**Kick-off: remote-controlled flatbed carrier**

Fruit growers, hillside farms and small building contractors need to move heavy loads over ground that bogs a truck and is too steep to ride safely. The operator walks beside the machine with a radio transmitter. We plan 60 a year. It is a mid-priced product: price matters, but a breakdown in the field matters more.

**Targets**
- Payload 3,000 kg, carried as two 1200 x 800 mm pallets side by side. The deck is flat and at most 750 mm high. A sliding load must not reach the machinery.
- Closed up for transport: at most 3.4 m long, 2.0 m wide, 1.7 m high and 2 t empty. Tie-down points at the four corners must hold it on a trailer at 0.8 g braking.
- Mean ground pressure, loaded, at most 35 kPa. At least 200 mm clearance between the wheels or tracks.
- At least 2.5 km/h on the flat. It drives a 15 degree slope with full load, straight up or down, and stays parked there with the power off.
- Three hours at full power between refills. There is no mains supply where it works; customers keep diesel. Refuelling must not mean opening covers.
- Rain, mud, dust, and air up to 35 °C. Ruts and stones will at times put half the loaded weight on one wheel or one end of a track.
- Emergency stop by radio and by hand from either side (ISO 13850). Fan and drives out of reach (ISO 13857).
- Owners do routine service with ordinary spanners.

We build in a farm-machinery works with machine, sheet, tube, welding and paint shops, and buy from foundries, forges, moulders, rubber, engine, hydraulics and electronics firms.

**Design reasoning**

**What the ground and the slope ask**

I budget 1,500 kg for the machine, so it weighs 4,500 kg loaded, or 44 kN. On 15 degrees the slope takes 44 x sin 15 = 11.4 kN. Soft ground at a tenth of the weight adds 4.4 kN, so the tracks must pull 15.8 kN. The hard case for the running gear is half the weight, 22 kN, on one wheel, idler or sprocket.

**A low deck, with the engine in front of it**

Wheels lose first. At 35 kPa, four tyres would each need 0.31 m2 of contact, about 560 mm square, and tyres of that size don't fit under a 750 mm deck. Two tracks do.

Putting the engine under the deck would free the whole length. But the engine is 600 mm tall from sump to rocker cover, and a 750 mm deck with 200 mm clearance leaves 550. So it stands in a housing 1,130 mm long across the front. Behind it lies a free deck of 1,820 x 1,720 mm, 664 mm high. Batteries lose too: 22 kW for three hours is 66 kWh, with nowhere to charge.

The price is balance. With the payload in the middle of the free deck, its centre lies 573 mm behind the middle of the ground contact, so the rear presses harder than the mean. It is still 568 mm ahead of the last wheel. On a 15 degree climb the load could tip the machine only with its centre above 568 / tan 15 = 2,120 mm from the ground, even if the machine's own weight is ignored. With the pallets at the rear edge that height is 258 / tan 15 = 963 mm, and whether the machine's weight then holds them has to be worked out.

**Tracks that spread 44 kN**

The tracks are 350 mm wide and touch over 2,283 mm: 44.1 / (2 x 0.35 x 2.283) = 27.6 kPa. At 250 mm wide it would be 38.6.

Each side has nine twin road wheels of 170 mm and a bogie with two smaller pairs. The discs run outside the track's two rows of guide horns. Springs would soften the ride, but at this speed they only add joints that fill with mud. Every wheel's axle turns in two NJ 2206 roller bearings. With 22 kN on one wheel each takes 11 kN, against a static rating of 49. If all of it falls on one disc, the nearer bearing sees 22.1 x 91 / 48 = 41.9 kN; the narrower NJ 206, rated at 36.5, would be over at 39.5. The 30 mm axle is then bent to 22,100 x 43 / 2,650 = 359 MPa. That is past the yield of normalised C45, so it is quenched and tempered 42CrMo4, which yields at 750. The bogie's smaller wheels have the same axle and bearings: an axle of 25 mm would be bent to 585 MPa, and its NJ 205 bearings, rated at 27 kN, would see 39. The bogie's 72 mm housings clear the guide horns by 6 mm.

**An idler that slides and still lifts the machine**

The idler tightens the track on a 50 mm square slide, driven by an M24 screw. With 22 kN upward on the idler, 193 mm behind the guide, the slide bends at 22,000 x 193 / 19,700 = 215 MPa. Right out, the lever is 253 mm and the stress 283 MPa. A 50 x 5 tube would reach about 500, so the slide is solid S355 bar where it leaves the guide, and bored only from the front for the screw. The screw ends in a 17 mm hexagon for a ring spanner.

**Two hydrostatic circuits**

One gearbox with steering clutches is cheaper, but it steers in jerks and needs an actuator for every clutch and brake. A tandem pump with one motor per track gives smooth steering and turning on the spot.

Eight teeth at 86 mm pitch give a radius of 109.5 mm. Each sprocket therefore needs 15.8 / 2 x 109.5 = 865 N m on the slope. An 18 cm3 motor at 26 MPa through 36:1 and 85% efficiency gives 2,280 N m; I rate the drive at 1,100 lasting and 2,200 peak, which leaves torque for turning. At 75 rpm the machine does 8 x 0.086 x 75 = 51.6 m/min, or 3.1 km/h. Climbing at that speed takes 13.6 kW at the tracks, and the 22 kW diesel leaves 8.4 kW for losses and fan.

The half shaft is 42CrMo4 with a 41 mm hexagon at each end. At peak torque the hexagon is sheared at 2,200,000 / (0.188 x 40.84^3) = 172 MPa. An arm props the axle tube between the reducer's bracket and the sprocket, so the bracket needn't hold the track's pull as a cantilever.

**A frame of sawn tube and cut plate**

At 60 a year nothing in the frame repays press tools. It is mostly sawn tube and laser-cut plate, welded. Bearing seats in the wheel housings and axle tubes are bored after welding, because welding pulls them out of line. Each track frame stacks two tubes. The lower one is bent most where it stands alone, just ahead of the slide's guide, when an idler that is right out takes 22 kN: 22,000 x 325 / 543 x 360 / 14,100 = 336 MPa, with the cross members below the deck's posts taken as plain supports, and without the help of the tie between them. That is close to the yield of S355, so plates have to tie the guide to the tension lug; they aren't in the model yet.

The wheel discs are ductile iron, sand cast and turned: 52 per machine justify patterns. The deck is 4 mm plate in two pieces, since a single plate of 1,811 x 1,704 mm won't come out of a 1,500 mm wide sheet.

**Air through the housing, and a wall against the load**

The fan draws air in through the right door and pushes about 0.9 m3/s, an estimate, through radiator and oil cooler. If they shed 28 kW, the air warms by about 27 K. A baffle sealed to the radiator leads it out through the left door, and keeps the fan from drawing it round again. That door has 222 slots of 10 x 52 mm, 0.115 m2 in all, so the air leaves at 7.8 m/s.

A load sliding freely down 15 degrees pushes with 7.6 kN. Five 30 x 50 x 3 posts and a bolted foot back the rear wall; spread over its height, that bends the posts to about 25 MPa.

**One chain that stops everything**

Two buttons on the nose and the receiver's stop relay lie in series with the supply of every output. Opening the chain centres the pumps, shuts off the fuel and releases the brake pressure. The brakes are applied by springs, so they also hold with the power off: 2 x 80 x 36 = 5,760 N m at the sprockets, against 1,250 needed on the slope.

The motors are fixed to the frame, and the pump only sways with the engine, whose rubber mounts have stops at 3 mm, so no hose or cable crosses a hinge or slide. Hoses to the motors pass the floor in two grommets. Leads into the housing have plugs, so that it lifts off once the fuel filler's hose is undone.

**Building and servicing it**

Track frames and axle housings are welded on the bench and joined by the cross members; deck and floor follow. Then come idlers, wheels and drives, next the electrics panel, and then the power pack, lowered in one piece. Cooler, tanks, battery and exhaust follow. The housing gets its doors and hatch on the bench and is bolted down from below. The tracks are then levered on with the idlers drawn in, and the belly guard comes last.

The roof hatch opens to the engine's oil and coolant fillers, its filters and the belt, but the oil filter lies under the exhaust manifold and the fuel filter under the injection pump, so reaching them has to be tried; the hydraulic tank's filler and the suction filter are reached through the right door. Fuel goes in through a neck on the nose. Both tanks and the sump drain through holes in the floor.

**Check against the brief**

- Payload 3,000 kg: wheels calculated; pallets at the rear edge bend a rail's overhang to 12.25 x 397^2 / 2 / 9,490 = 102 MPa; posts and joists to be worked out, and all to be tested. Two pallets need 1,600 x 1,200 mm: met.
- Half the weight on one wheel: bearings and axles hold it by calculation, even on a single disc; the wheel hangers and the bogie's rocker and bushes, which a single disc twists, are to be tested. It bends the bogie's pin to 22,100 x 67 / 70 x 15.5 / 785 = 418 MPa, too much for normalised C45: missed until the pin is 42CrMo4. On an idler: missed at the estimated mass until the lower beam has its plates. On a sprocket: half shaft, arm and axle beam to be worked out.
- Deck height: met, 664 mm.
- Sliding load: posts hold a steady push by calculation; the blow of pallets that first slide up to 620 mm isn't shown and has to be worked out; wall and bolts to be tested.
- Size: met against 3.4 x 2.0 x 1.7 m, 3.07 m over the tracks with the idlers right out, 1.78 m over the lashing eyes, 1.50 m over the lamps.
- Empty mass: estimated at 1.75 t against 2 t, since the pieces add up to 1.66 t, and oil, fuel and hoses add some 90 kg; to be weighed. That is over my budget: at 4,750 kg loaded, the loads worked out from 4,500 kg grow by 6%. The lower beam's 336 MPa become 355, the yield of S355; the wheel bearings' 41.9 kN become 44.2, still under 49. On the trailer a strap's 6 kN become 7, which bend an eye to 236 MPa.
- Tie-downs at 0.8 g: to be tested. Straps should run along the sides, but some users will pull them straight outward all the same. 6 kN that way bends an eye of 20 mm rod to 6,000 x 53 / 1,570 = 203 MPa; 14 mm rod would reach 590. A strap's slope and pretension come on top, and have to be added to the sum. Each eye stands on a 12 mm plate. The front pair's plates have one end free of the frame, which sees about 150 MPa; at 6 mm it would be nearly 600. The rear pair's plates lead the pull into the corners of the side tube, past its 4 mm wall.
- Mean ground pressure: met at the estimated mass, 27.6 x 4,750 / 4,500 = 29.1 kPa; higher at the rear.
- Clearance: met, 240 mm under the cross members.
- Speed: met by calculation, 3.1 km/h against 2.5.
- Slope and parking: torque met by calculation; grip to be tested, and tipping with the pallets at the rear edge to be worked out.
- Three hours: about 26 litres usable at 6.5 litres an hour is 4 hours; to be tested.
- Refuelling from outside: met.
- Cooling at 35 °C, rain, mud and dust: to be tested.
- Emergency stop: buttons on both sides and by radio; ISO 13850 still to be validated.
- Guards: missed for tracks and sprockets, which run open at the sides; the operator has to keep clear. Before release, side guards to ISO 13857 must cover sprockets, idlers and the upper run. A skirt under the deck's edge isn't enough: a hand still gets in below it, between the two runs, and a skirt brought down to the lower run would catch on stones. How the guards close that gap, follow the idler on its slide, let the mud out and leave a way to the tension screw has to be worked out and tried. The fan meets ISO 13857, with 8 mm slots 26 mm from the blades. The belt relies on locked doors and hatch that have no switches; to be assessed.
- Ordinary spanners: met for track tension, with 17 and 36 mm, and for the drains; reaching the engine's oil and fuel filters has to be tried.
- Price: not costed.
- Breakdowns: the life of bearings, tracks and drives isn't worked out yet.

I accept the unsprung ride. The lower beam when an idler lifts the machine, the bogie's pin and its cheeks stay open. The cheeks may reach 310 MPa when the loaded machine turns with a bogie on a stone; that is an estimate to be worked out at 4,750 kg and tested, and the 10 mm plates must be thicker if it nears yield. The side guards aren't in the model yet.

design.py (build123d, millimetres) builds the pieces and their assembly, and ends with product, the parts list, where each made piece names the folder of its shop programs. Its other words: bodies: what moves as one, the first standing still; joins: how the copies of a body hold; joints: a tree, each at 0 in the pose drawn; stops: copies that meet at the end of a range; loops: pins that close a linkage; couples: gears, screws, belts and cables; followers: pushed along until they touch; rolls: how it runs on the floor; cables: drawn only; order: each copy with the way it comes from, and how far; show: about six seconds of the product at work; along: threaded on before the wire is fixed; bends: pressed aside as the other moves; carries: the load of its use; yearly: how many are made in a year; spec: the ratings, loads, sizes and flows of such a product; drives: what moves each axis; tools: tool points with their payload; tolerances: datums, sizes and fits that matter, by piece. Part 1 of 5:

FILE: design.py
"""Remote-controlled tracked flatbed carrier for 3 t: diesel engine, hydrostatic drive, two rubber tracks.

x runs forward from the deck's rear edge, y to the left, z up. Tubes are built along their own x,
round pieces about their own z, and plates flat on their own xy plane.
"""
import functools
import math
from collections import namedtuple

from build123d import *


RIGHT, LEFT = SIDES = (-1, 1)
LOW = (Align.CENTER, Align.CENTER, Align.MIN)
CUT = Mode.SUBTRACT
LEAD_IN = 0.8
CLEAR = {3: 3.4, 5: 5.5, 6: 6.6, 8: 9, 10: 11, 12: 13.5, 16: 17.5}
WELD_NUT = (24, 13, 19)  # DIN 929 M16: flats, height, and the hole for its pilot
RIVET_NUT, WASHER_T, LOCK_WASHER_T, WEDGE_WASHER_T = (11, 17, 7), {8: 1.6, 10: 2}, 1.2, 2  # rivet nut M8: body, length, counterbore
PITCH = {3: 0.5, 5: 0.8, 6: 1, 8: 1.25, 10: 1.5, 12: 1.75, 16: 2, 20: 2.5, 24: 3}

# Hollow sections to EN 10219
Tube = namedtuple("Tube", "w h wall")
EDGE_TUBE, JOIST_TUBE, RAIL_TUBE = Tube(60, 60, 4), Tube(60, 60, 3), Tube(50, 50, 4)
LOWER_TUBE, UPPER_TUBE, CROSS_TUBE = Tube(60, 50, 6), Tube(60, 60, 4), Tube(80, 80, 5)
UPRIGHT_TUBE, BOW_TUBE = Tube(60, 100, 5), Tube(30, 30, 2)
GUIDE_TUBE, WALL_POST_TUBE = Tube(60, 60, 4.7), Tube(30, 50, 3)  # the guide is seamless, and leaves the slide 0.6 of play

# Deck
LENGTH, WIDTH, FRAME_TOP, PLATE = 2950, 1720, 660, 4
HALF = WIDTH / 2
DECK_TOP = FRAME_TOP + PLATE
FRAME_MID, FRAME_UNDER = FRAME_TOP - EDGE_TUBE.h / 2, FRAME_TOP - EDGE_TUBE.h
HOOD_X, SEAM_X, PLATE_INSET, SEAM_GAP = 1820, 420, 8, 1
DECK_JOIST_X = (SEAM_X, 770, 1120, 1470, HOOD_X)
RAIL_Y = 450
RAIL_UNDER = FRAME_UNDER - RAIL_TUBE.h
EYE_ROD, EYE_RADIUS, EYE_LEG, EYE_Z = 20, 26, 62, 680
EYE_X = (66, 2955)
CORNER_X, CORNER_Z, CORNER_SIZE = (84, 2912), 615, (160, 76, 12)

# Track frames
TRACK_Y = 675
BEAM_UNDER = 210
BEAM_TOP = BEAM_UNDER + LOWER_TUBE.h
UPPER_TOP = BEAM_TOP + UPPER_TUBE.h
BEAM_REAR, UPPER_REAR, BEAM_FRONT, BEAM_BEVEL, END_CAP = 310, 900, 2680, 45, 3
BEAM_INSIDE, BEAM_OUTSIDE = TRACK_Y - UPPER_TUBE.w / 2, TRACK_Y + UPPER_TUBE.w / 2
REAR_CROSS_X, REAR_CROSS_TOP, REAR_POST_X = 412, 355, 397
TIE_X, MID_CROSS_X, FRONT_CROSS_X = 710, (955, 1530), 2395  # the first two lie midway between road wheels
UPRIGHT_X, UPRIGHT_HEIGHT = 2600, 105
HANGER_T = 20
RUNNER_SECTION, RUNNER_TOP = (16, 25), 117
RUNNER_OVERHANG, FORK_TOP, FORK_PRONG = 90, 238, 8
SKID_LENGTH, SKID_FLAT, SKID_HEIGHT, SKID_NOSE, SKID_T = 150, 70, 34, 12, 15  # under the top run

# Wheels
Bearing = namedtuple("Bearing", "name bore outside width")
NJ2206, NJ207 = Bearing("NJ 2206", 30, 62, 20), Bearing("NJ 207", 35, 72, 17)  # static ratings 49 and 48 kN
B6210, NUP210 = Bearing("6210", 50, 90, 20), Bearing("NUP 210", 50, 90, 20)
END_FLOAT = 0.5  # of each pair of NJ bearings, whose inner rings have their flanges outboard
Wheel = namedtuple("Wheel", "d bearing neck housing passage shoulder")
ROAD, SMALL = Wheel(170, NJ2206, 40, 80, 55, 36), Wheel(140, NJ2206, 40, 72, 55, 36)  # the small housing clears the track's horns by 6
AXLE_Z, WHEEL_PITCH = 160, 245
REAR_WHEEL_X = [342 + k * WHEEL_PITCH for k in range(5)]
FRONT_WHEEL_X = [1890 + k * WHEEL_PITCH for k in range(4)]
ROAD_X = REAR_WHEEL_X + FRONT_WHEEL_X
ROLLER_X, ROLLER_Z = (1090, 2020), 377.5
DISC_Y, RIM_WIDTH, RIM_WALL, RIM_EDGE, WEB_Z, WEB_T, HUB_D = 44, 46, 7, 1.5, 14, 8, 50
RIBS, RIB_T, RIB_TOP, DRAFT, CAST_FILLET = 5, 6, 36, 2, 4
BEARING_OUT, HOUSING_HALF, SEAL_WIDTH, NECK_END = 34, 42, 7, 0
SEAT_GRIP, IDLER_GRIP, SLIP = 0.01, 0.025, 0.04  # the idler turns its outer rings under load, so they sit tighter
CAP_THREAD, CAP_PITCH, CAP_D, CAP_LENGTH, CAP_FLATS, CAP_FLAT_LENGTH, CAP_TAPPED, CAP_DRILLED = 16, 1.5, 36, 28, 32, 10, 19.5, 22
CAP_Y, HUB_FACE = DISC_Y + RIM_WIDTH, BEARING_OUT - DISC_Y
AXLE_HALF = CAP_Y + 17

# Bogie
BOGIE_X, BOGIE_ARM, BOGIE_SWING = 1620, 90, 10
BOGIE_DROP = (ROAD.d - SMALL.d) / 2
ROCKER_STOP, PIN_D, BUSH_D, BUSH_LENGTH, BUSH_GRIP = 70, 20, 24, 20, 0.04
CHEEK_T, CHEEK_Y, CHEEK_TOP, CHEEK_HALF = 10, LOWER_TUBE.w / 2, 248, 48
PIVOT_BOSS_D, PIVOT_BOSS_HALF = 40, CHEEK_Y - 0.5
PIN_HEX, PIN_HEAD, PIN_THREAD, PIN_WASHER = 24, 10, 12, (13, 24, 2.5)
PIN_SHANK = 2 * (CHEEK_Y + CHEEK_T)  # the washer seats on the shank, so the nut can't pinch the rocker
PIN_LENGTH, NIPPLE_THREAD, NIPPLE_TAPPED, GREASE_WAY, GREASE_OUTLET = PIN_SHANK + 20, 6, 9, 5, 3

# Idler and tensioner
IDLER_X, IDLER_Z, IDLER_D, IDLER_RIM, IDLER_WEB = 147, 300, 170, 30, 18
IDLER_HUB_D, IDLER_HUB_HALF, IDLER_SHOULDER, IDLER_PASSAGE = 94, 30, 4, 65
IDLER_AXLE_D, IDLER_AXLE_HALF, IDLER_THREAD, COLLAR_D = 42, 68, 20, 45
FORK_Y, FORK_T, FORK_FRONT, FORK_HEIGHT = 33, 8, 300, 58
CROSSHEAD_X, CROSSHEAD_T = 275, 25  # between the fork plates
SLIDE_BAR, SLIDE_CHAMFER = 50, 5  # bright square bar; the chamfers clear the guide's corners and take the crosshead's weld
SLIDE_BORE, SLIDE_BORE_DEPTH, SLOT_DEPTH = 26, 140, 9  # room for the tension screw and the stop screw
SLIDE_Z = BEAM_TOP + UPPER_TUBE.h / 2
GUIDE_REAR, GUIDE_FRONT, SLIDE_FRONT, NUT_PLATE = 340, 595, 570, (46, 25)
SLIDE_OUT, SLIDE_IN, STOP_X, STOP_D, STOP_SLOT = 60, GUIDE_REAR - CROSSHEAD_X, 480, 16, 19
LUG_X, LUG_SIZE, LUG_PLAY = 716, (40, 60, 60), 0.5
SCREW_D, SCREW_REAR, SCREW_FRONT, SCREW_HEX, SCREW_COLLAR = 24, 500, 845, 36, 20
SPANNER_HEX, SPANNER_LENGTH, SPANNER_D = 17, 16, 19.2  # on the free end, for a ring spanner; the lock nut passes over it

# Rubber track 350 x 86 x 72; depths count outward from the face that the wheels run on
TRACK_WIDTH, LINKS, CARCASS, CORD_DEPTH, TRACK_FLAT, TRACK_TAPER = 350, 72, 36, 20, 200, 22
TREAD_DEPTH = AXLE_Z - ROAD.d / 2
LONG_LUG, SHORT_LUG, LUG_ROOT, LUG_TIP = (348, 270), (276, 196), 50, 16
HORN_GAP, HORN_WIDTH, HORN_HEIGHT, POCKET, MOULD_SEAM = 36, 24, 28, (54, 34, 25), (6, 2)
SAG_X, SAG_RADIUS, FIRST_LUG = 2040, 3000, 0

# Final drive, as distances from the middle plane
SPROCKET_X, SPROCKET_Z, TEETH, ROOT_R, TIP_R, TOOTH_T = 2830, 395, 8, 89.5, 110, 26
TOOTH_ROOT, TOOTH_TIP = 38, 16
SPROCKET_NECK, SPROCKET_HUB_D, SPROCKET_HUB = 62, 90, (642, 705)
BRACKET_T, BRACKET_R, ARM_Y, ARM_R = 15, 120, 545, 75
ARM_PRONG, ARM_PLAY = (65, 30), 0.3
BRACKET_Y = RAIL_Y - RAIL_TUBE.w / 2 - BRACKET_T
BRACKET_REAR = UPRIGHT_X + CROSS_TUBE.w / 2
AXLE_TUBE_D, AXLE_TUBE_BORE, AXLE_TUBE_END, AXLE_SEAL_WIDTH = 110, 80, 634, 10
INNER_SEAT, OUTER_SEAT, SHAFT_D, SHAFT_HEX, HEX_LENGTH, HEX_PLAY, HEX_CORNER = 480, 603, 60, 41, 54, 0.16, 1
SHAFT_START, SHAFT_END, END_THREAD, END_TAPPED, END_DRILLED = 365, 704, 16, 31, 37
CIRCLIP_GROOVE, CIRCLIP_T, END_WASHER = (47, 2.15), 2, (64, 8)  # DIN 471 for a 50 shaft
REDUCER_BOLTS, REDUCER_PCD, REDUCER_FLANGE, REDUCER_D, REDUCER_BACK, RATIO = 9, 192, (220, 16), 145, 260, 36
MOTOR_PILOT, MOTOR_BOLTS, MOTOR_FLANGE_T, MOTOR_D, MOTOR_BACK = 82.55, 106.4, 14, 86, 80  # SAE J744 A flange
PORT_Y, PORT_STEP, PORT_TOP = 115, 17, 95
GUARD_WIDTH, GUARD_CHAMFER, GUARD_TOP, GUARD_BEND, GUARD_BOLT, GUARD_BOLT_Y = 750, 60, 650, 5, 8, (-300, 0, 300)

# Power housing
ROOF_Z, SLOPE_X, NOSE_Z, SKIN, HOOD_BEND = 1400, 2605, 1100, 2, 4
SLOPE = math.degrees(math.atan2(ROOF_Z - NOSE_Z, LENGTH - SLOPE_X))
CORNER_STRIP, CORNER_SEAM, SIDE_T = 38, 3, 3
BOW_LENGTH, MID_BOW_X = WIDTH - 2 * (SKIN + HOOD_BEND), 2570
FOOT_SECTION, FOOT_BOLT_X, FOOT_BOLT_Y = (90, 10), (1925, 2385, 2845), 785
WALL_POST_Y, WALL_FOOT_SECTION, WALL_BOLT_Y = (-580, -290, 0, 290, 580), (40, 10), (-340, -110, 110, 340)  # they stop a sliding load
WALL_SEAM = 10
DOOR_REAR, DOOR_FRONT, DOOR_UNDER, DOOR_TOP, DOOR_KNEE = 1910, 2915, 700, 1350, 2586
DOOR_GAP, DOOR_DEPTH, DOOR_BEND = 3, 25, 2
SLOT, SLOT_PITCH, ROW_PITCH, FIRST_ROW_Z = (10, 52), 22, 90, 1238
SLOT_X, REAR_SLOTS, FRONT_SLOTS = (1965, 2553, 2591), 26, (4, 8, 12, 12, 12, 12)
DOOR_TUBE, DOOR_FRAME_REAR, DOOR_FRAME_BEND, DOOR_FRAME_SEAM = Tube(20, 20, 2), 1948, 60, 0.2
HINGE_IN, HINGE_DEPTH, HINGE_BLOCK, HINGE_WASHER = 16, 14, (50, 24), 2
HINGE_PIN, SHOULDER, PIN_STUD = 10, 10, 13  # ISO 7379 shoulder screw
HINGE_X, HINGE_Y = DOOR_REAR + HINGE_IN, HALF - HINGE_DEPTH
STAY_POST_AT, STAY_POST_D, STAY_REACH, STAY_Z, STAY_LUG = (2096, 815), 25, 515, 720, (50, 24, 15)
GasSpring = namedtuple("GasSpring", "open stroke")  # eye to eye
DOOR_STAY, HATCH_STAY, STAY_TUBE, STAY_DEAD, STAY_ROD, STAY_EYE = GasSpring(590, 250), GasSpring(450, 180), 19, 65, 8, (18, 9.8)
HATCH_X, HATCH_Y, HATCH_CORNER, HATCH_LAP, HATCH_LIP = (2040, 2505), (-140, 770), 15, 25, (22, 30)  # on the roof; the lip's length and angle
HATCH_SEAL, HATCH_GAP, HATCH_SEAL_OUT, HATCH_FRAME_IN, HATCH_LATCH_IN = (10, 6), 4, 7, 8, 42  # the latch squeezes the seal by a third
HATCH_PIVOT_X, HATCH_HINGE_Y, EAR_LENGTH, EAR_R, EAR_T = 2565, 330, 110, 11, 8
HATCH_STAY_FOOT, HATCH_STAY_X = (2480, 1320), 2200
BAFFLE_Y, BAFFLE_WINDOW, BAFFLE_LAP = 775, (440, (844, 1309)), 10
LATCH_X, LATCH_Z, LATCH_PLATE, LATCH_CUT, LATCH_STUDS, SPINDLE_RISE = 2880, 1005, (28, 110, 3), (22, 70), 92, 22
KEEPER, KEEPER_LENGTH, CAM_REACH, CAM_T, SPINDLE = (30, 3), 60, 34, 5, 8
DOOR_PAD = (28, 12, 8)  # 12 thick when free
LAMP_X, LAMP_Y, LAMP_D, LAMP_RISE, STUD = 1866, 760, 80, 58, 20
STOP_Y, STOP_DOWN, STOP_HOLE, ANTENNA_DOWN, FILLER_DOWN = 660, 370, 22.3, 300, 290  # down the slope of the nose

ENGINE = Vector(2270, 20, 880)  # the middle of the flywheel housing's face; the crankshaft lies along y
SAE5_D, SAE5_PILOT, SAE5_PCD = 356, 314.3, 333.4  # SAE J617 No. 5 housing
SAEB_PILOT, SAEB_BOLTS, SAEB_SPLINE, SAEB_SHAFT = 101.6, 146, 22, 41.2  # SAE J744 B flange
PUMP_PLATE_T, PUMP_SPIGOT, PILOT_PLAY, PUMP_FLANGE_T, PUMP_SECTION_Y = 15, 5, 0.05, 14, (-82, -220)
FLYWHEEL_Y, FLYWHEEL_PILOT, COUPLING_PCD = 30.2, 215.9, 200  # SAE J620 size 6.5
COUPLING_T, COUPLING_LENGTH = 8, 32
FOOT_X, FOOT_Y_ENGINE, ENGINE_FOOT_T, MOUNT = 250, (35, 370), 12, (70, 50)  # the centre of mass of engine and pump lies between the feet, at 183
MOUNT_PAD, MOUNT_STUD = (70, 40), 28
BELT_Y, PULLEYS = 560, {"crank": (0, 0, 58), "alternator": (175, 150, 30), "fan": (0, 190, 40)}  # 3380 rpm at the fan, for 0.9 m3/s
FAN_D, FAN_Y, RADIATOR_Y, RADIATOR_HALF, RADIATOR_DEPTH, SHROUD = 360, 633, 728, 230, 42, 116
COOLANT_PORTS, COOLANT_SPIGOT = ((0, 418), (-190, -20)), 25
FAN_GUARD_D, FAN_GUARD_PCD, FAN_GUARD_HOLE, FAN_GUARD_SLOT, FAN_GUARD_RINGS, FAN_GUARD_SPOKES = 392, 398, 66, 8, range(42, 186, 11), 12
SILENCER_X, SILENCER_D, TAIL_Y, TAIL_PIPE, TAIL_UNDER, TAIL_HOLE = 310, 136, 240, (38, 1.5), 560, 58
BELLOWS_UNDER, BELLOWS_LENGTH, BELLOWS_D, BELLOWS_SOCKET = 950, 180, 58, 25
TAIL_COLLAR, LAGGING_D, ELBOW_BEND, ELBOW_SOCKET = (70, 40, 5), 50, 57, 30  # the collar: diameter, height and top
SUMP_PLUG, SUMP_HOLE, DRAIN_X, DRAIN_Y, DRAIN_HOLE, GUARD_NOTCH_CORNER = Vector(-20, 240, -190), 100, 2685, 385, 60, 10
TANK_X, TANK_DEPTH, TANK_HEIGHT, TANK_T, TANK_BEND, TANK_FOOT = 2755, 320, 270, 3, 3, 32
Tank = namedtuple("Tank", "y length wall_ports top_ports")  # ports: (y, z, hole) in the rear wall, (x, y, hole) in the top; the drain is in the floor
FILLER_D, FILLER_TAIL, LARGE_TAIL, SMALL_TAIL, TAIL_LENGTH, SENDER_BOSS, BOSS_HEIGHT = 60, 44, 25, 12, 40, 30, 14
NOSES, BEAD, DIP_PIPE = {FILLER_TAIL: (38, 32), LARGE_TAIL: (19, 16), SMALL_TAIL: (10, 6)}, (0.5, 5), (28, 2, 220)  # noses: for the hose's bore, and their own
OIL_TANK = Tank(-470, 524, [(-220, 56, LARGE_TAIL), (-150, 215, SENDER_BOSS)], [(-80, -100, FILLER_D), (40, 165, LARGE_TAIL), (-40, 215, SMALL_TAIL)])
FUEL_TANK = Tank(535, 360, [(35, 30, SMALL_TAIL), (70, 235, SMALL_TAIL)], [(-20, 45, FILLER_TAIL), (-20, -100, SENDER_BOSS), (70, 45, SENDER_BOSS)])
BATTERY_AT, BATTERY, STRAP_WIDTH = (2185, -590), (175, 278, 190), 40  # case L3 to EN 50342
BATTERY_PAD = (160, STRAP_WIDTH, 5)  # 6 thick when free
FILTER_AT, VALVE_AT = (2440, -512), (2715, 0)
GROMMET_HOLE, BOUGHT_FOOT = 100, 4
PANEL_X, PANEL_Y, PANEL_SIZE, PANEL_FOOT, PANEL_T, PANEL_RIB = 1900, -440, (620, 490), 60, 5, 400
BOX_AT, BOX_SIZE, BOX_WALL = (-150, 385), (280, 140, 55), 3  # on the panel: along it, and above the floor
RECEIVER_AT, FUSES_AT, ISOLATOR_AT, HORN_AT = (100, 405), (115, 210), (250, 100), (245, 400)
BOARD, BOARD_Z, BOARD_HOLES = (250, 100, 1.6), 11, [(x, -25) for x in (-118, -60, 0, 60, 118)] + [(x, 44) for x in (-118, 0, 118)]
GLAND_X, GLAND_Z, TERMINAL_Y, TERMINAL_FRONT = [-110 + 20 * k for k in range(12)], 18, -44, 4.5
LOOM_X, LOOM_STEP, LOOM_Z, CABLE_BEND, HOSE_BEND = 2050, 8, 680, 3.15, 90
BRIDGE_HALF, BRIDGE_HEIGHT, BRIDGE_FOOT, BRIDGE_WIDTH = 36, 24, 17, 25
FLOOR_BRIDGES, ROOF_BRIDGE_X, ROOF_LANES = [(2015, -500, 0), (2015, -330, 0), (2540, -120, 0), (2300, -270, 90)], (2050, 2400), (-790, -340)


# ---------------------------------------------------------------- features that many pieces share

def turned(points, fillets=()):
    """The half section through (radius, z) points, for a revolve about z; fillets are (index, radius)."""
    with BuildSketch(Plane.XZ) as section:
        Polygon(*points, align=None)
        for k, radius in fillets:
            fillet(section.vertices().sort_by_distance((*points[k], 0))[0], radius)
    return section.sketch


def peg(d, start, end, mode=Mode.ADD):
    """A round boss or hole between two points."""
    way = Vector(end) - Vector(start)
    add(Solid.make_cylinder(d / 2, way.length, Plane(start, z_dir=way)), mode=mode)


def block(xs, ys, zs, radius=0, about=Axis.Z, mode=Mode.ADD):
    """A block between limits, with its edges along one axis rounded."""
    solid = Solid.make_box(xs[1] - xs[0], ys[1] - ys[0], zs[1] - zs[0], Plane((xs[0], ys[0], zs[0])))
    add(solid.fillet(radius, solid.edges().filter_by(about)) if radius else solid, mode=mode)


def hexagon(flats, z, corner=0):
    with BuildSketch(Plane.XY.offset(z)) as section:
        RegularPolygon(flats / 2, 6, major_radius=False)
        if corner:
            fillet(section.vertices(), corner)
    return section.sketch


def hollow(tube, x=0):
    with BuildSketch(Plane.YZ.offset(x)) as section:
        RectangleRounded(tube.w, tube.h, 2 * tube.wall)
        RectangleRounded(tube.w - 2 * tube.wall, tube.h - 2 * tube.wall, tube.wall, mode=CUT)
    return section.sketch


def folded(points, t, radius, plane):
    """The section of a bent sheet. points is its face on the right hand; the metal lies to the left of it."""
    ways = [(Vector(b) - Vector(a)).normalized() for a, b in zip(points, points[1:])]
    lefts = [Vector(-w.Y, w.X) for w in ways]
    shifts = [lefts[0], *((a + b) / (1 + a.dot(b)) for a, b in zip(lefts, lefts[1:])), lefts[-1]]
    far = [Vector(p) + s * t for p, s in zip(points, shifts)]
    with BuildSketch(plane) as section:
        Polygon(*points, *[(p.X, p.Y) for p in far[::-1]], align=None)
        for k in range(1, len(points) - 1):
            inner, outer = (far[k], points[k]) if ways[k - 1].cross(ways[k]).Z > 0 else (points[k], far[k])
            fillet(section.vertices().sort_by_distance(inner)[0], radius)
            fillet(section.vertices().sort_by_distance(outer)[0], radius + t)
    return section.sketch


def mirrored(points):
    """A whole (radius, z) chain from its upper half."""
    return [(r, -z) for r, z in points[::-1]] + points


def circle_of(count, pcd, start=0):
    return [(pcd / 2 * math.cos(a), pcd / 2 * math.sin(a)) for a in (math.radians(start + k * 360 / count) for k in range(count))]


def tip(d):
    """The height of a 140 degree drill point."""
    return d / 2 * math.tan(math.radians(20))


def sawn(tube, length, start=0, end=0):
    """A length of tube; a mitre of 45 degrees shortens its +y side."""
    with BuildPart() as piece:
        extrude(hollow(tube), amount=length)
        if start:
            split(bisect_by=Plane((0, -tube.w / 2, 0), z_dir=(1, -1, 0)))
        if end:
            split(bisect_by=Plane((length, -tube.w / 2, 0), z_dir=(-1, -1, 0)))
    return piece.part


def ring(bore, outside, width):
    with BuildPart() as piece:
        with BuildSketch():
            Circle(outside / 2)
            Circle(bore / 2, mode=CUT)
        extrude(amount=width)
    return piece.part


def flat(w, h, t, radius=0):
    with BuildPart() as piece:
        block((-w / 2, w / 2), (-h / 2, h / 2), (0, t), radius)
    return piece.part


# ---------------------------------------------------------------- chassis and deck

LOWER_LENGTH, UPPER_LENGTH = BEAM_FRONT - BEAM_REAR, BEAM_FRONT - UPPER_REAR
JOIST_LENGTH, SILL_LENGTH = WIDTH - 2 * EDGE_TUBE.w, LENGTH - HOOD_X
REAR_POST, MID_POST, FRONT_POST = (RAIL_UNDER - z for z in (REAR_CROSS_TOP, UPPER_TOP, UPPER_TOP + CROSS_TUBE.h))
NOTCH_TOP = UPPER_TOP - REAR_CROSS_TOP + CROSS_TUBE.h / 2
REAR_PLATE, MAIN_PLATE, PLATE_WIDTH = SEAM_X - SEAM_GAP - PLATE_INSET, HOOD_X - SEAM_GAP - SEAM_X, WIDTH - 2 * PLATE_INSET
RUNNER_HANGER_X = [[x + WHEEL_PITCH / 2 for x in row[:-1]] for row in (REAR_WHEEL_X, FRONT_WHEEL_X)]
RUNNER_LENGTHS = [row[-1] - row[0] + 2 * RUNNER_OVERHANG for row in RUNNER_HANGER_X]


def make_lower_beam():
    with BuildPart() as piece:
        extrude(hollow(LOWER_TUBE, -LOWER_TUBE.h), amount=LOWER_LENGTH + LOWER_TUBE.h)
        split(bisect_by=Plane((0, 0, 0), z_dir=(1, 0, -math.tan(math.radians(BEAM_BEVEL)))))
    return piece.part


def make_upper_beam():
    return sawn(UPPER_TUBE, UPPER_LENGTH)


def end_cap(tube):
    """Covers half of the wall, and leaves the rest to the weld."""
    return flat(tube.w - tube.wall, tube.h - tube.wall, END_CAP, radius=1.5 * tube.wall)


def make_beam_cap():
    return end_cap(UPPER_TUBE)


def make_lower_beam_cap():
    return end_cap(LOWER_TUBE)


def make_rail_cap():
    return end_cap(RAIL_TUBE)


def make_upright_cap():
    return end_cap(UPRIGHT_TUBE)


def make_rear_cross_member():
    """Notched at both ends over the slide guides."""
    with BuildPart() as piece:
        extrude(hollow(CROSS_TUBE), amount=2 * BEAM_OUTSIDE)
        for x in (0, BEAM_OUTSIDE + BEAM_INSIDE):
            block((x, x + UPPER_TUBE.w), (-CROSS_TUBE.w, CROSS_TUBE.w), (-CROSS_TUBE.h, NOTCH_TOP), mode=CUT)
    return piece.part


def make_middle_cross_member():
    return sawn(CROSS_TUBE, 2 * BEAM_INSIDE)


def make_front_cross_member():
    """Lies on the upper beams, open at both ends."""
    return sawn(CROSS_TUBE, 2 * BEAM_OUTSIDE)


def make_axle_beam():
    """Carries the drive brackets; the belly guard is bolted under it."""
    with BuildPart() as piece:
        extrude(hollow(CROSS_TUBE), amount=2 * BEAM_INSIDE)
        for y in GUARD_BOLT_Y:
            peg(RIVET_NUT[0], (BEAM_INSIDE + y, 0, 0), (BEAM_INSIDE + y, 0, -CROSS_TUBE.h), CUT)
    return piece.part


def make_upright():
    return sawn(UPRIGHT_TUBE, UPRIGHT_HEIGHT)


def make_rear_post():
    """Solid bar: it bends most when the loaded frame twists."""
    with BuildPart() as piece:
        Box(REAR_POST, RAIL_TUBE.w, RAIL_TUBE.h, align=(Align.MIN, Align.CENTER, Align.CENTER))
    return piece.part


def make_middle_post():
    return sawn(RAIL_TUBE, MID_POST)


def make_front_post():
    return sawn(RAIL_TUBE, FRONT_POST)


def make_rail():
    return sawn(RAIL_TUBE, LENGTH)


def make_deck_side_tube():
    return sawn(EDGE_TUBE, HOOD_X, start=45)


def make_deck_rear_tube():
    return sawn(EDGE_TUBE, WIDTH, start=45, end=45)


def make_sill():
    return sawn(EDGE_TUBE, SILL_LENGTH, end=45)


def make_front_tube():
    with BuildPart() as piece:
        add(sawn(EDGE_TUBE, WIDTH, start=45, end=45))
        for y in GUARD_BOLT_Y:
            peg(RIVET_NUT[0], (HALF + y, 0, 0), (HALF + y, -EDGE_TUBE.w, 0), CUT)
    return piece.part


def make_joist():
    return sawn(JOIST_TUBE, JOIST_LENGTH)


def make_rear_deck_plate():
    return flat(REAR_PLATE, PLATE_WIDTH, PLATE)


def make_main_deck_plate():
    return flat(MAIN_PLATE, PLATE_WIDTH, PLATE)


def make_lashing_eye():
    with BuildPart() as piece:
        with BuildLine() as path:
            Line((-EYE_RADIUS, -EYE_LEG), (-EYE_RADIUS, 0))
            ThreePointArc((-EYE_RADIUS, 0), (0, EYE_RADIUS), (EYE_RADIUS, 0))
            Line((EYE_RADIUS, 0), (EYE_RADIUS, -EYE_LEG))
        with BuildSketch(Plane((-EYE_RADIUS, -EYE_LEG, 0), z_dir=(0, 1, 0))):
            Circle(EYE_ROD / 2)
        sweep(path=path.line)
    return piece.part


def make_corner_bracket():
    return flat(*CORNER_SIZE, radius=6)


def saddle(wheel, reach, width):
    """Holds a wheel housing, whose axis is the origin, at reach from a beam."""
    with BuildPart() as piece:
        with BuildSketch():
            toe = wheel.housing / 2 + 7
            Polygon((-toe, 10), (toe, 10), (width / 2, reach), (-width / 2, reach), align=None)
            Circle(wheel.housing / 2, mode=CUT)
        extrude(amount=HANGER_T / 2, both=True)
    return piece.part


def make_wheel_hanger():
    return saddle(ROAD, BEAM_UNDER - AXLE_Z, 106)


def make_roller_stand():
    return saddle(SMALL, ROLLER_Z - UPPER_TOP, 60)


def runner(length):
    """Lies between the horns and keeps the track from running off."""
    w, h = RUNNER_SECTION
    with BuildPart() as piece:
        with BuildSketch(Plane.XZ):
            Polygon((h / 2, -h / 2), (length - h / 2, -h / 2), (length + h / 2, h / 2), (-h / 2, h / 2), align=None)
        extrude(amount=w / 2, both=True)
    return piece.part


def make_rear_runner():
    return runner(RUNNER_LENGTHS[0])


def make_front_runner():
    return runner(RUNNER_LENGTHS[1])


def make_runner_hanger():
    """Forks round the lower beam."""
    inside, under, top = LOWER_TUBE.w / 2 + 0.3, BEAM_UNDER - RUNNER_TOP, FORK_TOP - RUNNER_TOP
    half = [(14, 0), (inside + FORK_PRONG, 48), (inside + FORK_PRONG, top), (inside, top), (inside, under)]
    with BuildPart() as piece:
        with BuildSketch():
            Polygon(*half, *[(-x, y) for x, y in half[::-1]], align=None)
        extrude(amount=HANGER_T / 2, both=True)
    return piece.part


def make_track_skid():
    """Stands between the horns; a slack top run rides on it before they can touch the frame."""
    half = [(SKID_LENGTH / 2, 0), (SKID_LENGTH / 2, SKID_NOSE), (SKID_FLAT / 2, SKID_HEIGHT)]
    with BuildPart() as piece:
        with BuildSketch() as outline:
            Polygon(*half, *[(-x, y) for x, y in half[::-1]], align=None)
            fillet(outline.vertices().group_by(Axis.Y)[-1], 40)
        extrude(amount=SKID_T / 2, both=True)
    return piece.part


# ---------------------------------------------------------------- twin wheels

def cast_hollows(wheel):
    """What the sand leaves free in a disc: a dish on each side of the web, and the pockets between the ribs."""
    slope, rim, hub, out = math.tan(math.radians(DRAFT)), wheel.d / 2 - RIM_WALL, HUB_D / 2, 15
    depth = RIB_TOP - WEB_Z - WEB_T
    with BuildPart() as hollows:
        with BuildSketch(Plane.XY.offset(RIB_TOP)) as pockets:
            Circle(rim)
            Circle(hub, mode=CUT)
            with PolarLocations((hub + rim) / 2, RIBS):
                Rectangle(rim - hub + 4, RIB_T, mode=CUT)
            fillet(pockets.vertices(), CAST_FILLET + 1)
        for pocket in pockets.sketch.faces():
            sunk = Solid.extrude_taper(-pocket, (0, 0, -depth), DRAFT)
            add(sunk.fillet(CAST_FILLET, sunk.faces().sort_by()[0].edges()))
        lean = (RIM_WIDTH + out - RIB_TOP) * slope
        revolve(turned([(hub, RIB_TOP), (rim, RIB_TOP), (rim + lean, RIM_WIDTH + out), (hub - lean, RIM_WIDTH + out)]))
        lean = (WEB_Z + out) * slope
        revolve(turned([(hub + 1, WEB_Z), (rim, WEB_Z), (rim + lean, -out), (hub + 1 - lean, -out)], [(0, CAST_FILLET), (1, CAST_FILLET)]))
    return hollows.part


def disc_machining(wheel):
    """The bore and the neck that the seal runs on."""
    bore, neck, face, c = wheel.bearing.bore / 2, wheel.neck / 2, HUB_FACE, LEAD_IN
    return [(0, face - 1), (HUB_D / 2 + 3, face - 1), (HUB_D / 2 + 3, NECK_END), (neck, NECK_END), (neck, face + c), (neck - c, face),
            (bore + c, face), (bore, face + c), (bore, RIM_WIDTH), (0, RIM_WIDTH)]


def disc(wheel):
    r, edge = wheel.d / 2, RIM_EDGE
    with BuildPart() as piece:
        revolve(turned([(0, HUB_FACE), (HUB_D / 2 + 5, HUB_FACE), (HUB_D / 2 + 5, 0), (r - edge, 0), (r, edge), (r, RIM_WIDTH - edge), (r - edge, RIM_WIDTH), (0, RIM_WIDTH)]))
        add(cast_hollows(wheel), mode=CUT)
        revolve(turned(disc_machining(wheel)), mode=CUT)
    return piece.part


def make_road_wheel():
    return disc(ROAD)


def make_small_wheel():
    return disc(SMALL)


def housing_bore(wheel):
    seat, shoulder = (wheel.bearing.outside - SEAT_GRIP) / 2, BEARING_OUT - wheel.bearing.width - END_FLOAT / 2
    return [(wheel.passage / 2, shoulder), (seat, shoulder), (seat, HOUSING_HALF - LEAD_IN), (seat + LEAD_IN, HOUSING_HALF)]


def housing(wheel):
    with BuildPart() as piece:
        revolve(turned([*mirrored(housing_bore(wheel)), (wheel.housing / 2, HOUSING_HALF), (wheel.housing / 2, -HOUSING_HALF)]))
    return piece.part


def make_wheel_housing():
    return housing(ROAD)


def make_small_housing():
    return housing(SMALL)


def threaded_end(d, pitch, shoulder, end):
    """A relief groove, a thread and its chamfer, as (radius, z) from the shoulder outward."""
    root, width = d / 2 - 0.75 * pitch, 2 * pitch
    return [(root, shoulder), (root, shoulder + width), (d / 2, shoulder + width), (d / 2, end - 0.75 * pitch), (root, end)]


def axle_half(wheel):
    bore, shoulder, end = wheel.bearing.bore, BEARING_OUT - wheel.bearing.width, CAP_Y - 3
    seat, spigot = (bore + SEAT_GRIP) / 2, (bore - SLIP) / 2
    return [(wheel.shoulder / 2, shoulder), (seat, shoulder), (seat, BEARING_OUT - 1), (spigot, BEARING_OUT), (spigot, end - LEAD_IN),
            (spigot - LEAD_IN, end), *threaded_end(CAP_THREAD, CAP_PITCH, end, AXLE_HALF)]


def make_wheel_axle():
    """The same for large and small wheels."""
    with BuildPart() as piece:
        revolve(turned([(0, -AXLE_HALF), *mirrored(axle_half(ROAD)), (0, AXLE_HALF)]))
    return piece.part


def make_hub_cap():
    """A blind M16 x 1.5 nut that clamps the disc against the bearing."""
    r, drill = CAP_D / 2, CAP_THREAD - CAP_PITCH
    with BuildPart() as piece:
        revolve(turned([(CAP_THREAD / 2, 0), (r, 0), (r, CAP_LENGTH - 2), (r - 2, CAP_LENGTH), (0, CAP_LENGTH), (0, CAP_DRILLED + tip(drill)),
                        (drill / 2, CAP_DRILLED), (drill / 2, CAP_TAPPED), (CAP_THREAD / 2, CAP_TAPPED)]))
        with Locations(*[(0, side * (CAP_FLATS / 2 + 5), CAP_LENGTH - CAP_FLAT_LENGTH) for side in SIDES]):
            Box(CAP_D, 10, CAP_FLAT_LENGTH, align=LOW, mode=CUT)
    return piece.part


def bearing_ring(bearing, outer):
    """ISO 15 bearing: the inner ring, or the outer ring with its balls or rollers."""
    split_d = bearing.bore + 0.32 * (bearing.outside - bearing.bore)
    with BuildPart() as piece:
        add(ring(split_d + 0.2, bearing.outside, bearing.width) if outer else ring(bearing.bore, split_d, bearing.width))
        if outer:
            for z in (0, bearing.width - 0.5):
                peg(bearing.outside - 0.3 * (bearing.outside - bearing.bore), (0, 0, z), (0, 0, z + 0.5), CUT)
    return piece.part


def lip_seal(shaft, outside, width):
    """DIN 3760 shaft seal; its open side is z = 0."""
    r, case = shaft / 2, outside / 2
    with BuildPart() as piece:
        revolve(turned([(r, 1), (r + 2.5, 1), (r + 2.5, width - 2), (case - 2, width - 2), (case - 2, 0), (case, 0), (case, width),
                        (r + 1, width), (r + 1, 3), (r, 2)]))
    return piece.part


# ---------------------------------------------------------------- bogie

def make_bogie_rocker():
    """Its two shoulders meet the beam at the ends of the swing."""
    swing = math.radians(BOGIE_SWING)
    top = (BEAM_UNDER - AXLE_Z - ROCKER_STOP * math.sin(swing)) / math.cos(swing)
    half = [(PIVOT_BOSS_D / 2, -PIVOT_BOSS_D), (BOGIE_ARM - 20, -32), (BOGIE_ARM + 10, -BOGIE_DROP), (BOGIE_ARM + 10, 28), (ROCKER_STOP, top)]
    with BuildPart() as piece:
        with BuildSketch():
            Polygon(*half, *[(-x, y) for x, y in half[::-1]], align=None)
            with Locations((-BOGIE_ARM, -BOGIE_DROP), (BOGIE_ARM, -BOGIE_DROP)):
                Circle(SMALL.housing / 2, mode=CUT)
            Circle(PIVOT_BOSS_D / 2 + 0.15, mode=CUT)
        extrude(amount=HANGER_T / 2, both=True)
    return piece.part


def make_pivot_boss():
    """A bush in each end takes the bogie's tilting moment; the room between them holds grease."""
    with BuildPart() as piece:
        Cylinder(PIVOT_BOSS_D / 2, 2 * PIVOT_BOSS_HALF)
        Cylinder(BUSH_D / 2, 2 * PIVOT_BOSS_HALF, mode=CUT)
    return piece.part


def make_bogie_cheek():
    """Laps the side of the lower beam, and widens toward it for the side load of a turn."""
    with BuildPart() as piece:
        with BuildSketch() as outline:
            Polygon((-22, -28), (22, -28), (CHEEK_HALF, CHEEK_TOP - AXLE_Z), (-CHEEK_HALF, CHEEK_TOP - AXLE_Z), align=None)
            fillet(outline.vertices().group_by(Axis.Y)[0], 18)
            Circle(PIN_D / 2 + 0.1, mode=CUT)
        extrude(amount=CHEEK_T / 2, both=True)
    return piece.part


PIN_PROFILE = [((PIN_D - SLIP) / 2, 0), ((PIN_D - SLIP) / 2, PIN_SHANK - LEAD_IN), ((PIN_D - SLIP) / 2 - LEAD_IN, PIN_SHANK),
               *threaded_end(PIN_THREAD, PITCH[PIN_THREAD], PIN_SHANK, PIN_LENGTH)]
GREASE_END = PIN_SHANK / 2 + GREASE_OUTLET


def make_bogie_pin():
    with BuildPart() as piece:
        revolve(turned([(0, 0), *PIN_PROFILE, (0, PIN_LENGTH)]))
        extrude(hexagon(PIN_HEX, -PIN_HEAD), amount=PIN_HEAD)
        revolve(turned([(0, -PIN_HEAD), (NIPPLE_THREAD / 2, -PIN_HEAD), (NIPPLE_THREAD / 2, NIPPLE_TAPPED - PIN_HEAD), (GREASE_WAY / 2, NIPPLE_TAPPED - PIN_HEAD),
                        (GREASE_WAY / 2, GREASE_END), (0, GREASE_END + tip(GREASE_WAY))]), mode=CUT)
        peg(GREASE_OUTLET, (-PIN_D, 0, PIN_SHANK / 2), (PIN_D, 0, PIN_SHANK / 2), CUT)
    return piece.part


def make_grease_nipple():
    """DIN 71412 A, M6; z = 0 bears on the pin's head."""
    with BuildPart() as piece:
        revolve(turned([(0, -5.5), (NIPPLE_THREAD / 2, -5.5), (NIPPLE_THREAD / 2, 3), (2.3, 4), (2.3, 6), (3.25, 7.5), (2.2, 10), (0, 10)]))
        extrude(hexagon(7, 0), amount=3)
    return piece.part


# ---------------------------------------------------------------- idler and tensioner

IDLER_BEARING_OUT = IDLER_SHOULDER + NJ207.width
IDLER_SEAT = (NJ207.outside - IDLER_GRIP) / 2
IDLER_BORE = [(IDLER_PASSAGE / 2, IDLER_SHOULDER - END_FLOAT / 2), (IDLER_SEAT, IDLER_SHOULDER - END_FLOAT / 2), (IDLER_SEAT, IDLER_HUB_HALF - LEAD_IN),
              (IDLER_SEAT + LEAD_IN, IDLER_HUB_HALF)]
IDLER_AXLE = [(IDLER_AXLE_D / 2, IDLER_SHOULDER), ((NJ207.bore + SEAT_GRIP) / 2, IDLER_SHOULDER), ((NJ207.bore + SEAT_GRIP) / 2, IDLER_BEARING_OUT - 1),
              ((NJ207.bore - SLIP) / 2, IDLER_BEARING_OUT), ((NJ207.bore - SLIP) / 2, FORK_Y - 0.5 - LEAD_IN), ((NJ207.bore - SLIP) / 2 - LEAD_IN, FORK_Y - 0.5),
              (IDLER_THREAD / 2, FORK_Y - 0.5), (IDLER_THREAD / 2, IDLER_AXLE_HALF - 2), (IDLER_THREAD / 2 - 2, IDLER_AXLE_HALF)]
GUIDE_LENGTH, SLIDE_LENGTH = GUIDE_FRONT - GUIDE_REAR, SLIDE_FRONT - CROSSHEAD_X
SLOT_ENDS = (STOP_X - CROSSHEAD_X - SLIDE_IN - 2, STOP_X - CROSSHEAD_X + SLIDE_OUT - (STOP_SLOT - STOP_D) / 2)
SCREW_LENGTHS = (LUG_X - SCREW_COLLAR - SCREW_REAR, SCREW_FRONT - LUG_X)
SPANNER_ROOT = SCREW_LENGTHS[1] - SPANNER_LENGTH
SPANNER_END = [(SPANNER_D / 2 - 1.5, SCREW_LENGTHS[1]), (SPANNER_D / 2, SCREW_LENGTHS[1] - 1.5), (SPANNER_D / 2, SPANNER_ROOT), (SCREW_D / 2, SPANNER_ROOT - 2.5)]


def idler_blank(stock=0.0):
    """The half section as cast; stock is what the lathe takes off tread and hub."""
    hub, rim, slope = IDLER_HUB_D / 2, IDLER_D / 2 - 14, math.tan(math.radians(DRAFT))
    web, side, end = IDLER_WEB / 2, IDLER_RIM / 2, IDLER_HUB_HALF + stock
    half = [(IDLER_D / 2 + stock, side), (rim, side), (rim - 3, web), (hub + (IDLER_HUB_HALF - web) * slope, web), (hub - stock * slope, end), (0, end)]
    crown = [(IDLER_D / 2 + stock + side * slope, 0)] if stock else []
    points = [(r, -z) for r, z in half[::-1]] + crown + half
    return turned(points, [(k, CAST_FILLET) for k, (_, z) in enumerate(points) if abs(z) == web])


def make_idler():
    with BuildPart() as piece:
        revolve(idler_blank())
        revolve(turned([(0, -IDLER_HUB_HALF), *mirrored(IDLER_BORE), (0, IDLER_HUB_HALF)]), mode=CUT)
    return piece.part


def make_idler_axle():
    with BuildPart() as piece:
        revolve(turned([(0, -IDLER_AXLE_HALF), *mirrored(IDLER_AXLE), (0, IDLER_AXLE_HALF)]))
    return piece.part


def make_idler_collar():
    bore, r, length, c = NJ207.bore / 2, COLLAR_D / 2, FORK_Y - IDLER_BEARING_OUT, LEAD_IN
    with BuildPart() as piece:
        revolve(turned([(bore + c, 0), (r - c, 0), (r, c), (r, length - c), (r - c, length), (bore + c, length), (bore, length - c), (bore, c)]))
    return piece.part


def make_fork_plate():
    """The idler's axle is the origin; the track pushes it into the end of its slot."""
    reach, mid = FORK_FRONT - IDLER_X, SLIDE_Z - IDLER_Z + 1
    under, top = mid - FORK_HEIGHT / 2, mid + FORK_HEIGHT / 2
    with BuildPart() as piece:
        with BuildSketch() as outline:
            Polygon((-26, -28), (70, -28), (100, under), (reach, under), (reach, top), (100, top), (70, 28), (-26, 28), align=None)
            fillet(outline.vertices().group_by(Axis.X)[0], 10)
            SlotCenterPoint((-20, 0), (0, 0), IDLER_THREAD + 0.4, mode=CUT)
        extrude(amount=FORK_T / 2, both=True)
    return piece.part


def make_crosshead():
    return flat(2 * FORK_Y, FORK_HEIGHT - 2, CROSSHEAD_T)


def make_slide_guide():
    with BuildPart() as piece:
        extrude(hollow(GUIDE_TUBE), amount=GUIDE_LENGTH)
        peg(WELD_NUT[2], (STOP_X - GUIDE_REAR, 0, 0), (STOP_X - GUIDE_REAR, GUIDE_TUBE.w, 0), CUT)
    return piece.part


def make_slide_tube():
    """Bored from the front only: it is solid where it leaves the guide, and carries the idler over a step."""
    with BuildPart() as piece:
        Box(SLIDE_LENGTH, SLIDE_BAR, SLIDE_BAR, align=(Align.MIN, Align.CENTER, Align.CENTER))
        chamfer(piece.edges().filter_by(Axis.X) + piece.edges().filter_by(Axis.Y).group_by(Axis.X)[0], SLIDE_CHAMFER)
        chamfer(piece.faces().sort_by(Axis.X)[-1].edges().sort_by(SortBy.LENGTH)[-4:], LEAD_IN)
        peg(SLIDE_BORE, (SLIDE_LENGTH, 0, 0), (SLIDE_LENGTH - SLIDE_BORE_DEPTH, 0, 0), CUT)
        with BuildSketch(Plane.XZ.offset(-SLIDE_BAR / 2)):
            SlotCenterPoint((sum(SLOT_ENDS) / 2, 0), (SLOT_ENDS[1], 0), STOP_SLOT)
        extrude(amount=SLOT_DEPTH, mode=CUT)
    return piece.part


def make_slide_nut():
    size, t = NUT_PLATE
    with BuildPart() as piece:
        add(flat(size, size, t, radius=8))
        peg(SCREW_D, (0, 0, 0), (0, 0, t), CUT)
    return piece.part


def make_tension_lug():
    length, w, h = LUG_SIZE
    with BuildPart() as piece:
        block((0, length), (-w / 2, w / 2), (-h / 2, h / 2))
        peg(SCREW_D + LUG_PLAY, (0, 0, 0), (length, 0, 0), CUT)
    return piece.part


def make_tension_screw():
    """z = 0 is the face of the collar that bears on the lug."""
    r, rear, front = SCREW_D / 2, -SCREW_COLLAR - SCREW_LENGTHS[0], SCREW_LENGTHS[1]
    with BuildPart() as piece:
        revolve(turned([(0, rear), (r - 2.5, rear), (r, rear + 2.5), *SPANNER_END[::-1], (0, front)]))
        extrude(hexagon(SCREW_HEX, -SCREW_COLLAR), amount=SCREW_COLLAR)
        with Locations((0, 0, SPANNER_ROOT)), PolarLocations(SPANNER_HEX / 2 + 5, 6, start_angle=30):
            Box(10, SPANNER_HEX, SPANNER_LENGTH, align=LOW, mode=CUT)
    return piece.part


# ---------------------------------------------------------------- track

ROLLER_TOP = ROLLER_Z + SMALL.d / 2
TRACK_ROUND = [(ROAD_X[0], AXLE_Z, ROAD.d / 2), (ROAD_X[-1], AXLE_Z, ROAD.d / 2), (SPROCKET_X, SPROCKET_Z, ROOT_R),
               (SAG_X, ROLLER_TOP + SAG_RADIUS, -SAG_RADIUS), (ROLLER_X[0], ROLLER_Z, SMALL.d / 2), (IDLER_X, IDLER_Z, IDLER_D / 2)]


def wrap(circles):
    """A loop round (x, z, radius) circles: for each, the outward angle at which it meets, the angle it turns through, and the straight that follows."""
    leave, runs = [], []
    for (x0, z0, r0), (x1, z1, r1) in zip(circles, circles[1:] + circles[:1]):
        far = math.hypot(x1 - x0, z1 - z0)
        leave.append(math.atan2(z1 - z0, x1 - x0) - math.acos((r0 - r1) / far))
        runs.append(math.sqrt(far ** 2 - (r0 - r1) ** 2))
    turns = [(b - a) % math.tau - (math.tau if c[2] < 0 else 0) for a, b, c in zip(leave[-1:] + leave, leave, circles)]
    return [(*c, b - turn, turn, run) for c, b, turn, run in zip(circles, leave, turns, runs)]


def across_belt(x, z, r, angle, ahead=0.0):
    """A plane on the running face: its x across the belt, its y outward, its z along the run."""
    out, way = Vector(math.cos(angle), 0, math.sin(angle)), Vector(-math.sin(angle), 0, math.cos(angle))
    return Plane(Vector(x, 0, z) + out * r + way * ahead, x_dir=out.cross(way), z_dir=way)


TRACK_PATH = wrap(TRACK_ROUND)
TRACK_LENGTH = sum((r + CORD_DEPTH) * turn + run for _, _, r, _, turn, run in TRACK_PATH)
LINK_PITCH = TRACK_LENGTH / LINKS


def on_track(s):
    """The plane at s along the cords."""
    s %= TRACK_LENGTH
    for x, z, r, angle, turn, run in TRACK_PATH:
        arc = (r + CORD_DEPTH) * turn
        if s <= arc + run:
            return across_belt(x, z, r, angle + turn * min(s / arc, 1), max(s - arc, 0))
        s -= arc + run


CORES = [on_track(FIRST_LUG + k * LINK_PITCH) for k in range(LINKS)]
HOLES = [on_track(FIRST_LUG + (k + 0.5) * LINK_PITCH) for k in range(LINKS)]
MESHED = max(HOLES, key=lambda plane: plane.origin.X).y_dir
TOOTH_ANGLE = math.degrees(math.atan2(MESHED.Z, MESHED.X))


def belt(path, section):
    """A closed belt of one section, as its arcs and straights."""
    pieces = []
    for x, z, r, angle, turn, run in path:
        face = Face(Wire.make_polygon(section))
        pieces.append(Solid.revolve(across_belt(x, z, r, angle) * face, abs(math.degrees(turn)), Axis((x, 0, z), (0, -math.copysign(1, r), 0))))
        start = across_belt(x, z, r, angle + turn)
        pieces.append(Solid.extrude(start * face, start.z_dir * run))
    return pieces


def frustum(root, top, depths, y=0.0):
    """A tapered block on the running face; root and top are (across, along)."""
    ends = [Wire.make_polygon([(y + a * w / 2, depth, b * length / 2) for a, b in ((-1, -1), (1, -1), (1, 1), (-1, 1))]) for (w, length), depth in zip((root, top), depths)]
    sides = [Face(Wire.make_polygon([a @ 0, a @ 1, b @ 1, b @ 0])) for a, b in zip(ends[0].edges(), ends[1].edges())]
    return Solid(Shell([*map(Face, ends), *sides]))

def make_track():
    """Rubber on steel cores and cords: long and short lugs in turn, a seam down the middle, two rows of horns, pockets for the sprocket."""
    edge, face = TRACK_WIDTH / 2, TRACK_FLAT / 2
    seam = [(MOULD_SEAM[0] / 2, CARCASS), (0, CARCASS + MOULD_SEAM[1]), (-MOULD_SEAM[0] / 2, CARCASS)]
    section = [(-face, 0), (face, 0), (edge, TRACK_TAPER), (edge, CARCASS), *seam, (-edge, CARCASS), (-edge, TRACK_TAPER)]
    lugs = [frustum((root, LUG_ROOT), (top, LUG_TIP), (CARCASS - 4, TREAD_DEPTH)) for root, top in (LONG_LUG, SHORT_LUG)]
    horns = [frustum((HORN_WIDTH, 30), (HORN_WIDTH - 8, 16), (2, -HORN_HEIGHT), side * (HORN_GAP + HORN_WIDTH) / 2) for side in SIDES]
    pocket = frustum((POCKET[1], POCKET[0]), (POCKET[1], POCKET[0] - 16), (-5, POCKET[2]))
    with BuildPart() as piece:
        add(belt(TRACK_PATH, section))
        add([plane * lugs[k % 2] for k, plane in enumerate(CORES)] + [plane * horn for plane in CORES for horn in horns])
        add([plane * pocket for plane in HOLES], mode=CUT)
    return piece.part


# ---------------------------------------------------------------- final drive

OUTER_BEARING_END = OUTER_SEAT + B6210.width
INNER_BEARING = INNER_SEAT - B6210.width
TUBE_SEAT = (B6210.outside - SEAT_GRIP) / 2
AXLE_TUBE_PROFILE = [(TUBE_SEAT + LEAD_IN, BRACKET_Y), (TUBE_SEAT, BRACKET_Y + LEAD_IN), (TUBE_SEAT, INNER_SEAT), (AXLE_TUBE_BORE / 2, INNER_SEAT),
                     (AXLE_TUBE_BORE / 2, OUTER_SEAT), (TUBE_SEAT, OUTER_SEAT), (TUBE_SEAT, AXLE_TUBE_END - LEAD_IN), (TUBE_SEAT + LEAD_IN, AXLE_TUBE_END)]
SEAT_R, SPIGOT_R, HEX_R = (B6210.bore + SEAT_GRIP) / 2, (B6210.bore - HEX_PLAY) / 2, 23.3
SHAFT_INNER = [(SHAFT_D / 2, INNER_SEAT), (SEAT_R, INNER_SEAT), (SEAT_R, INNER_BEARING - 4), (SPIGOT_R, INNER_BEARING - 5), (SPIGOT_R, SHAFT_START + HEX_LENGTH + 2),
               (HEX_R, SHAFT_START + HEX_LENGTH), (HEX_R, SHAFT_START + 4), (HEX_R - 4, SHAFT_START)]
SHAFT_OUTER = [(SHAFT_D / 2, OUTER_SEAT), (SEAT_R, OUTER_SEAT), (SEAT_R, OUTER_BEARING_END - 1), (SPIGOT_R, OUTER_BEARING_END), (SPIGOT_R, SHAFT_END - HEX_LENGTH - 2),
               (HEX_R, SHAFT_END - HEX_LENGTH), (HEX_R, SHAFT_END - 4), (HEX_R - 4, SHAFT_END)]
SPROCKET_BORE_END = SHAFT_END - HEX_LENGTH + 1
REDUCER_HOLES = circle_of(REDUCER_BOLTS, REDUCER_PCD)
GUARD_PROFILE = [(LENGTH + PLATE, GUARD_TOP), (LENGTH + PLATE, UPPER_TOP - PLATE + GUARD_CHAMFER), (LENGTH + PLATE - GUARD_CHAMFER, UPPER_TOP - PLATE),
                 (UPRIGHT_X - 30, UPPER_TOP - PLATE)][::-1]
GUARD_NOTCHES = [([DRAIN_X - LENGTH + way * DRAIN_HOLE / 2 for way in SIDES], [side * DRAIN_Y + way * DRAIN_HOLE / 2 for way in SIDES]) for side in SIDES]  # under the tanks' drains


def make_drive_bracket():
    rear, top = BRACKET_REAR - SPROCKET_X, FRAME_UNDER - 8 - SPROCKET_Z
    with BuildPart() as piece:
        with BuildSketch() as outline:
            Polygon((rear, UPPER_TOP - SPROCKET_Z), (-60, -BRACKET_R), (BRACKET_R, -BRACKET_R), (BRACKET_R, top), (rear, top), align=None)
            fillet(outline.vertices().sort_by_distance((BRACKET_R, -BRACKET_R, 0))[0], BRACKET_R)
            Circle(AXLE_TUBE_D / 2 + 0.15, mode=CUT)
            with Locations(*REDUCER_HOLES):
                Circle(6, mode=CUT)
        extrude(amount=BRACKET_T / 2, both=True)
    return piece.part


def make_axle_arm():
    """Props the outer end of the axle tube against the pull of the track; its root forks round the axle beam."""
    root, mid, (reach, depth) = BRACKET_REAR - SPROCKET_X, UPPER_TOP + CROSS_TUBE.h / 2 - SPROCKET_Z, ARM_PRONG
    half = CROSS_TUBE.h / 2 + ARM_PLAY
    with BuildPart() as piece:
        with BuildSketch():
            with BuildLine():
                Polyline((0, ARM_R), (-20, ARM_R), (root, mid + half + depth), (root - reach, mid + half + depth / 2), (root - reach, mid - half - depth / 2),
                         (root, mid - half - depth), (0, -ARM_R))
                ThreePointArc((0, -ARM_R), (ARM_R, 0), (0, ARM_R))
            make_face()
            with Locations((root - CROSS_TUBE.w / 2, mid)):
                RectangleRounded(CROSS_TUBE.w, 2 * half, 2 * CROSS_TUBE.wall, mode=CUT)
            Circle(AXLE_TUBE_D / 2 + 0.15, mode=CUT)
        extrude(amount=BRACKET_T / 2, both=True)
    return piece.part


def from_bracket(points):
    return [(r, y - BRACKET_Y) for r, y in points]


def make_axle_tube():
    with BuildPart() as piece:
        revolve(turned(from_bracket([*AXLE_TUBE_PROFILE, (AXLE_TUBE_D / 2, AXLE_TUBE_END), (AXLE_TUBE_D / 2, BRACKET_Y)])))
    return piece.part


def make_half_shaft():
    drill, end = END_THREAD - PITCH[END_THREAD], SHAFT_END
    hole = [(END_THREAD / 2, end), (END_THREAD / 2, end - END_TAPPED), (drill / 2, end - END_TAPPED), (drill / 2, end - END_DRILLED), (0, end - END_DRILLED - tip(drill))]
    groove_d, groove_w = CIRCLIP_GROOVE
    with BuildPart() as piece:
        revolve(turned(from_bracket([(0, SHAFT_START), *SHAFT_INNER[::-1], *SHAFT_OUTER, *hole])))
        with Locations((0, 0, INNER_BEARING - groove_w - BRACKET_Y)):
            add(ring(groove_d, SHAFT_D, groove_w), mode=CUT)
        for start in (SHAFT_START, SHAFT_END - HEX_LENGTH):
            with Locations((0, 0, start - BRACKET_Y)), PolarLocations((SHAFT_HEX - HEX_PLAY) / 2 + 5, 6, start_angle=30):
                Box(10, SHAFT_HEX, HEX_LENGTH, align=LOW, mode=CUT)
    return piece.part


def toothed():
    """The outline of the sprocket at its parting."""
    base = math.sqrt(ROOT_R ** 2 - (TOOTH_ROOT / 2) ** 2) - 2
    with BuildSketch() as outline:
        Circle(ROOT_R)
        with PolarLocations(0, TEETH):
            Polygon((base, -TOOTH_ROOT / 2), (TIP_R, -TOOTH_TIP / 2), (TIP_R, TOOTH_TIP / 2), (base, TOOTH_ROOT / 2), align=None)
        fillet(outline.vertices(), 6)
    return outline.sketch


def sprocket_hub(stock=0.0):
    """The half section of the cast hub, about the middle of the teeth."""
    slope, r, side = math.tan(math.radians(DRAFT)), SPROCKET_HUB_D / 2, TOOTH_T / 2
    under, top = OUTER_BEARING_END - TRACK_Y - stock, SPROCKET_HUB[1] - TRACK_Y + stock
    points = [(0, under), (r + (under + side) * slope, under), (r, -side), (r + 15, -side), (r + 15, side), (r, side), (r - (top - side) * slope, top), (0, top)]
    return turned(points, [(2, 6), (5, 6)])
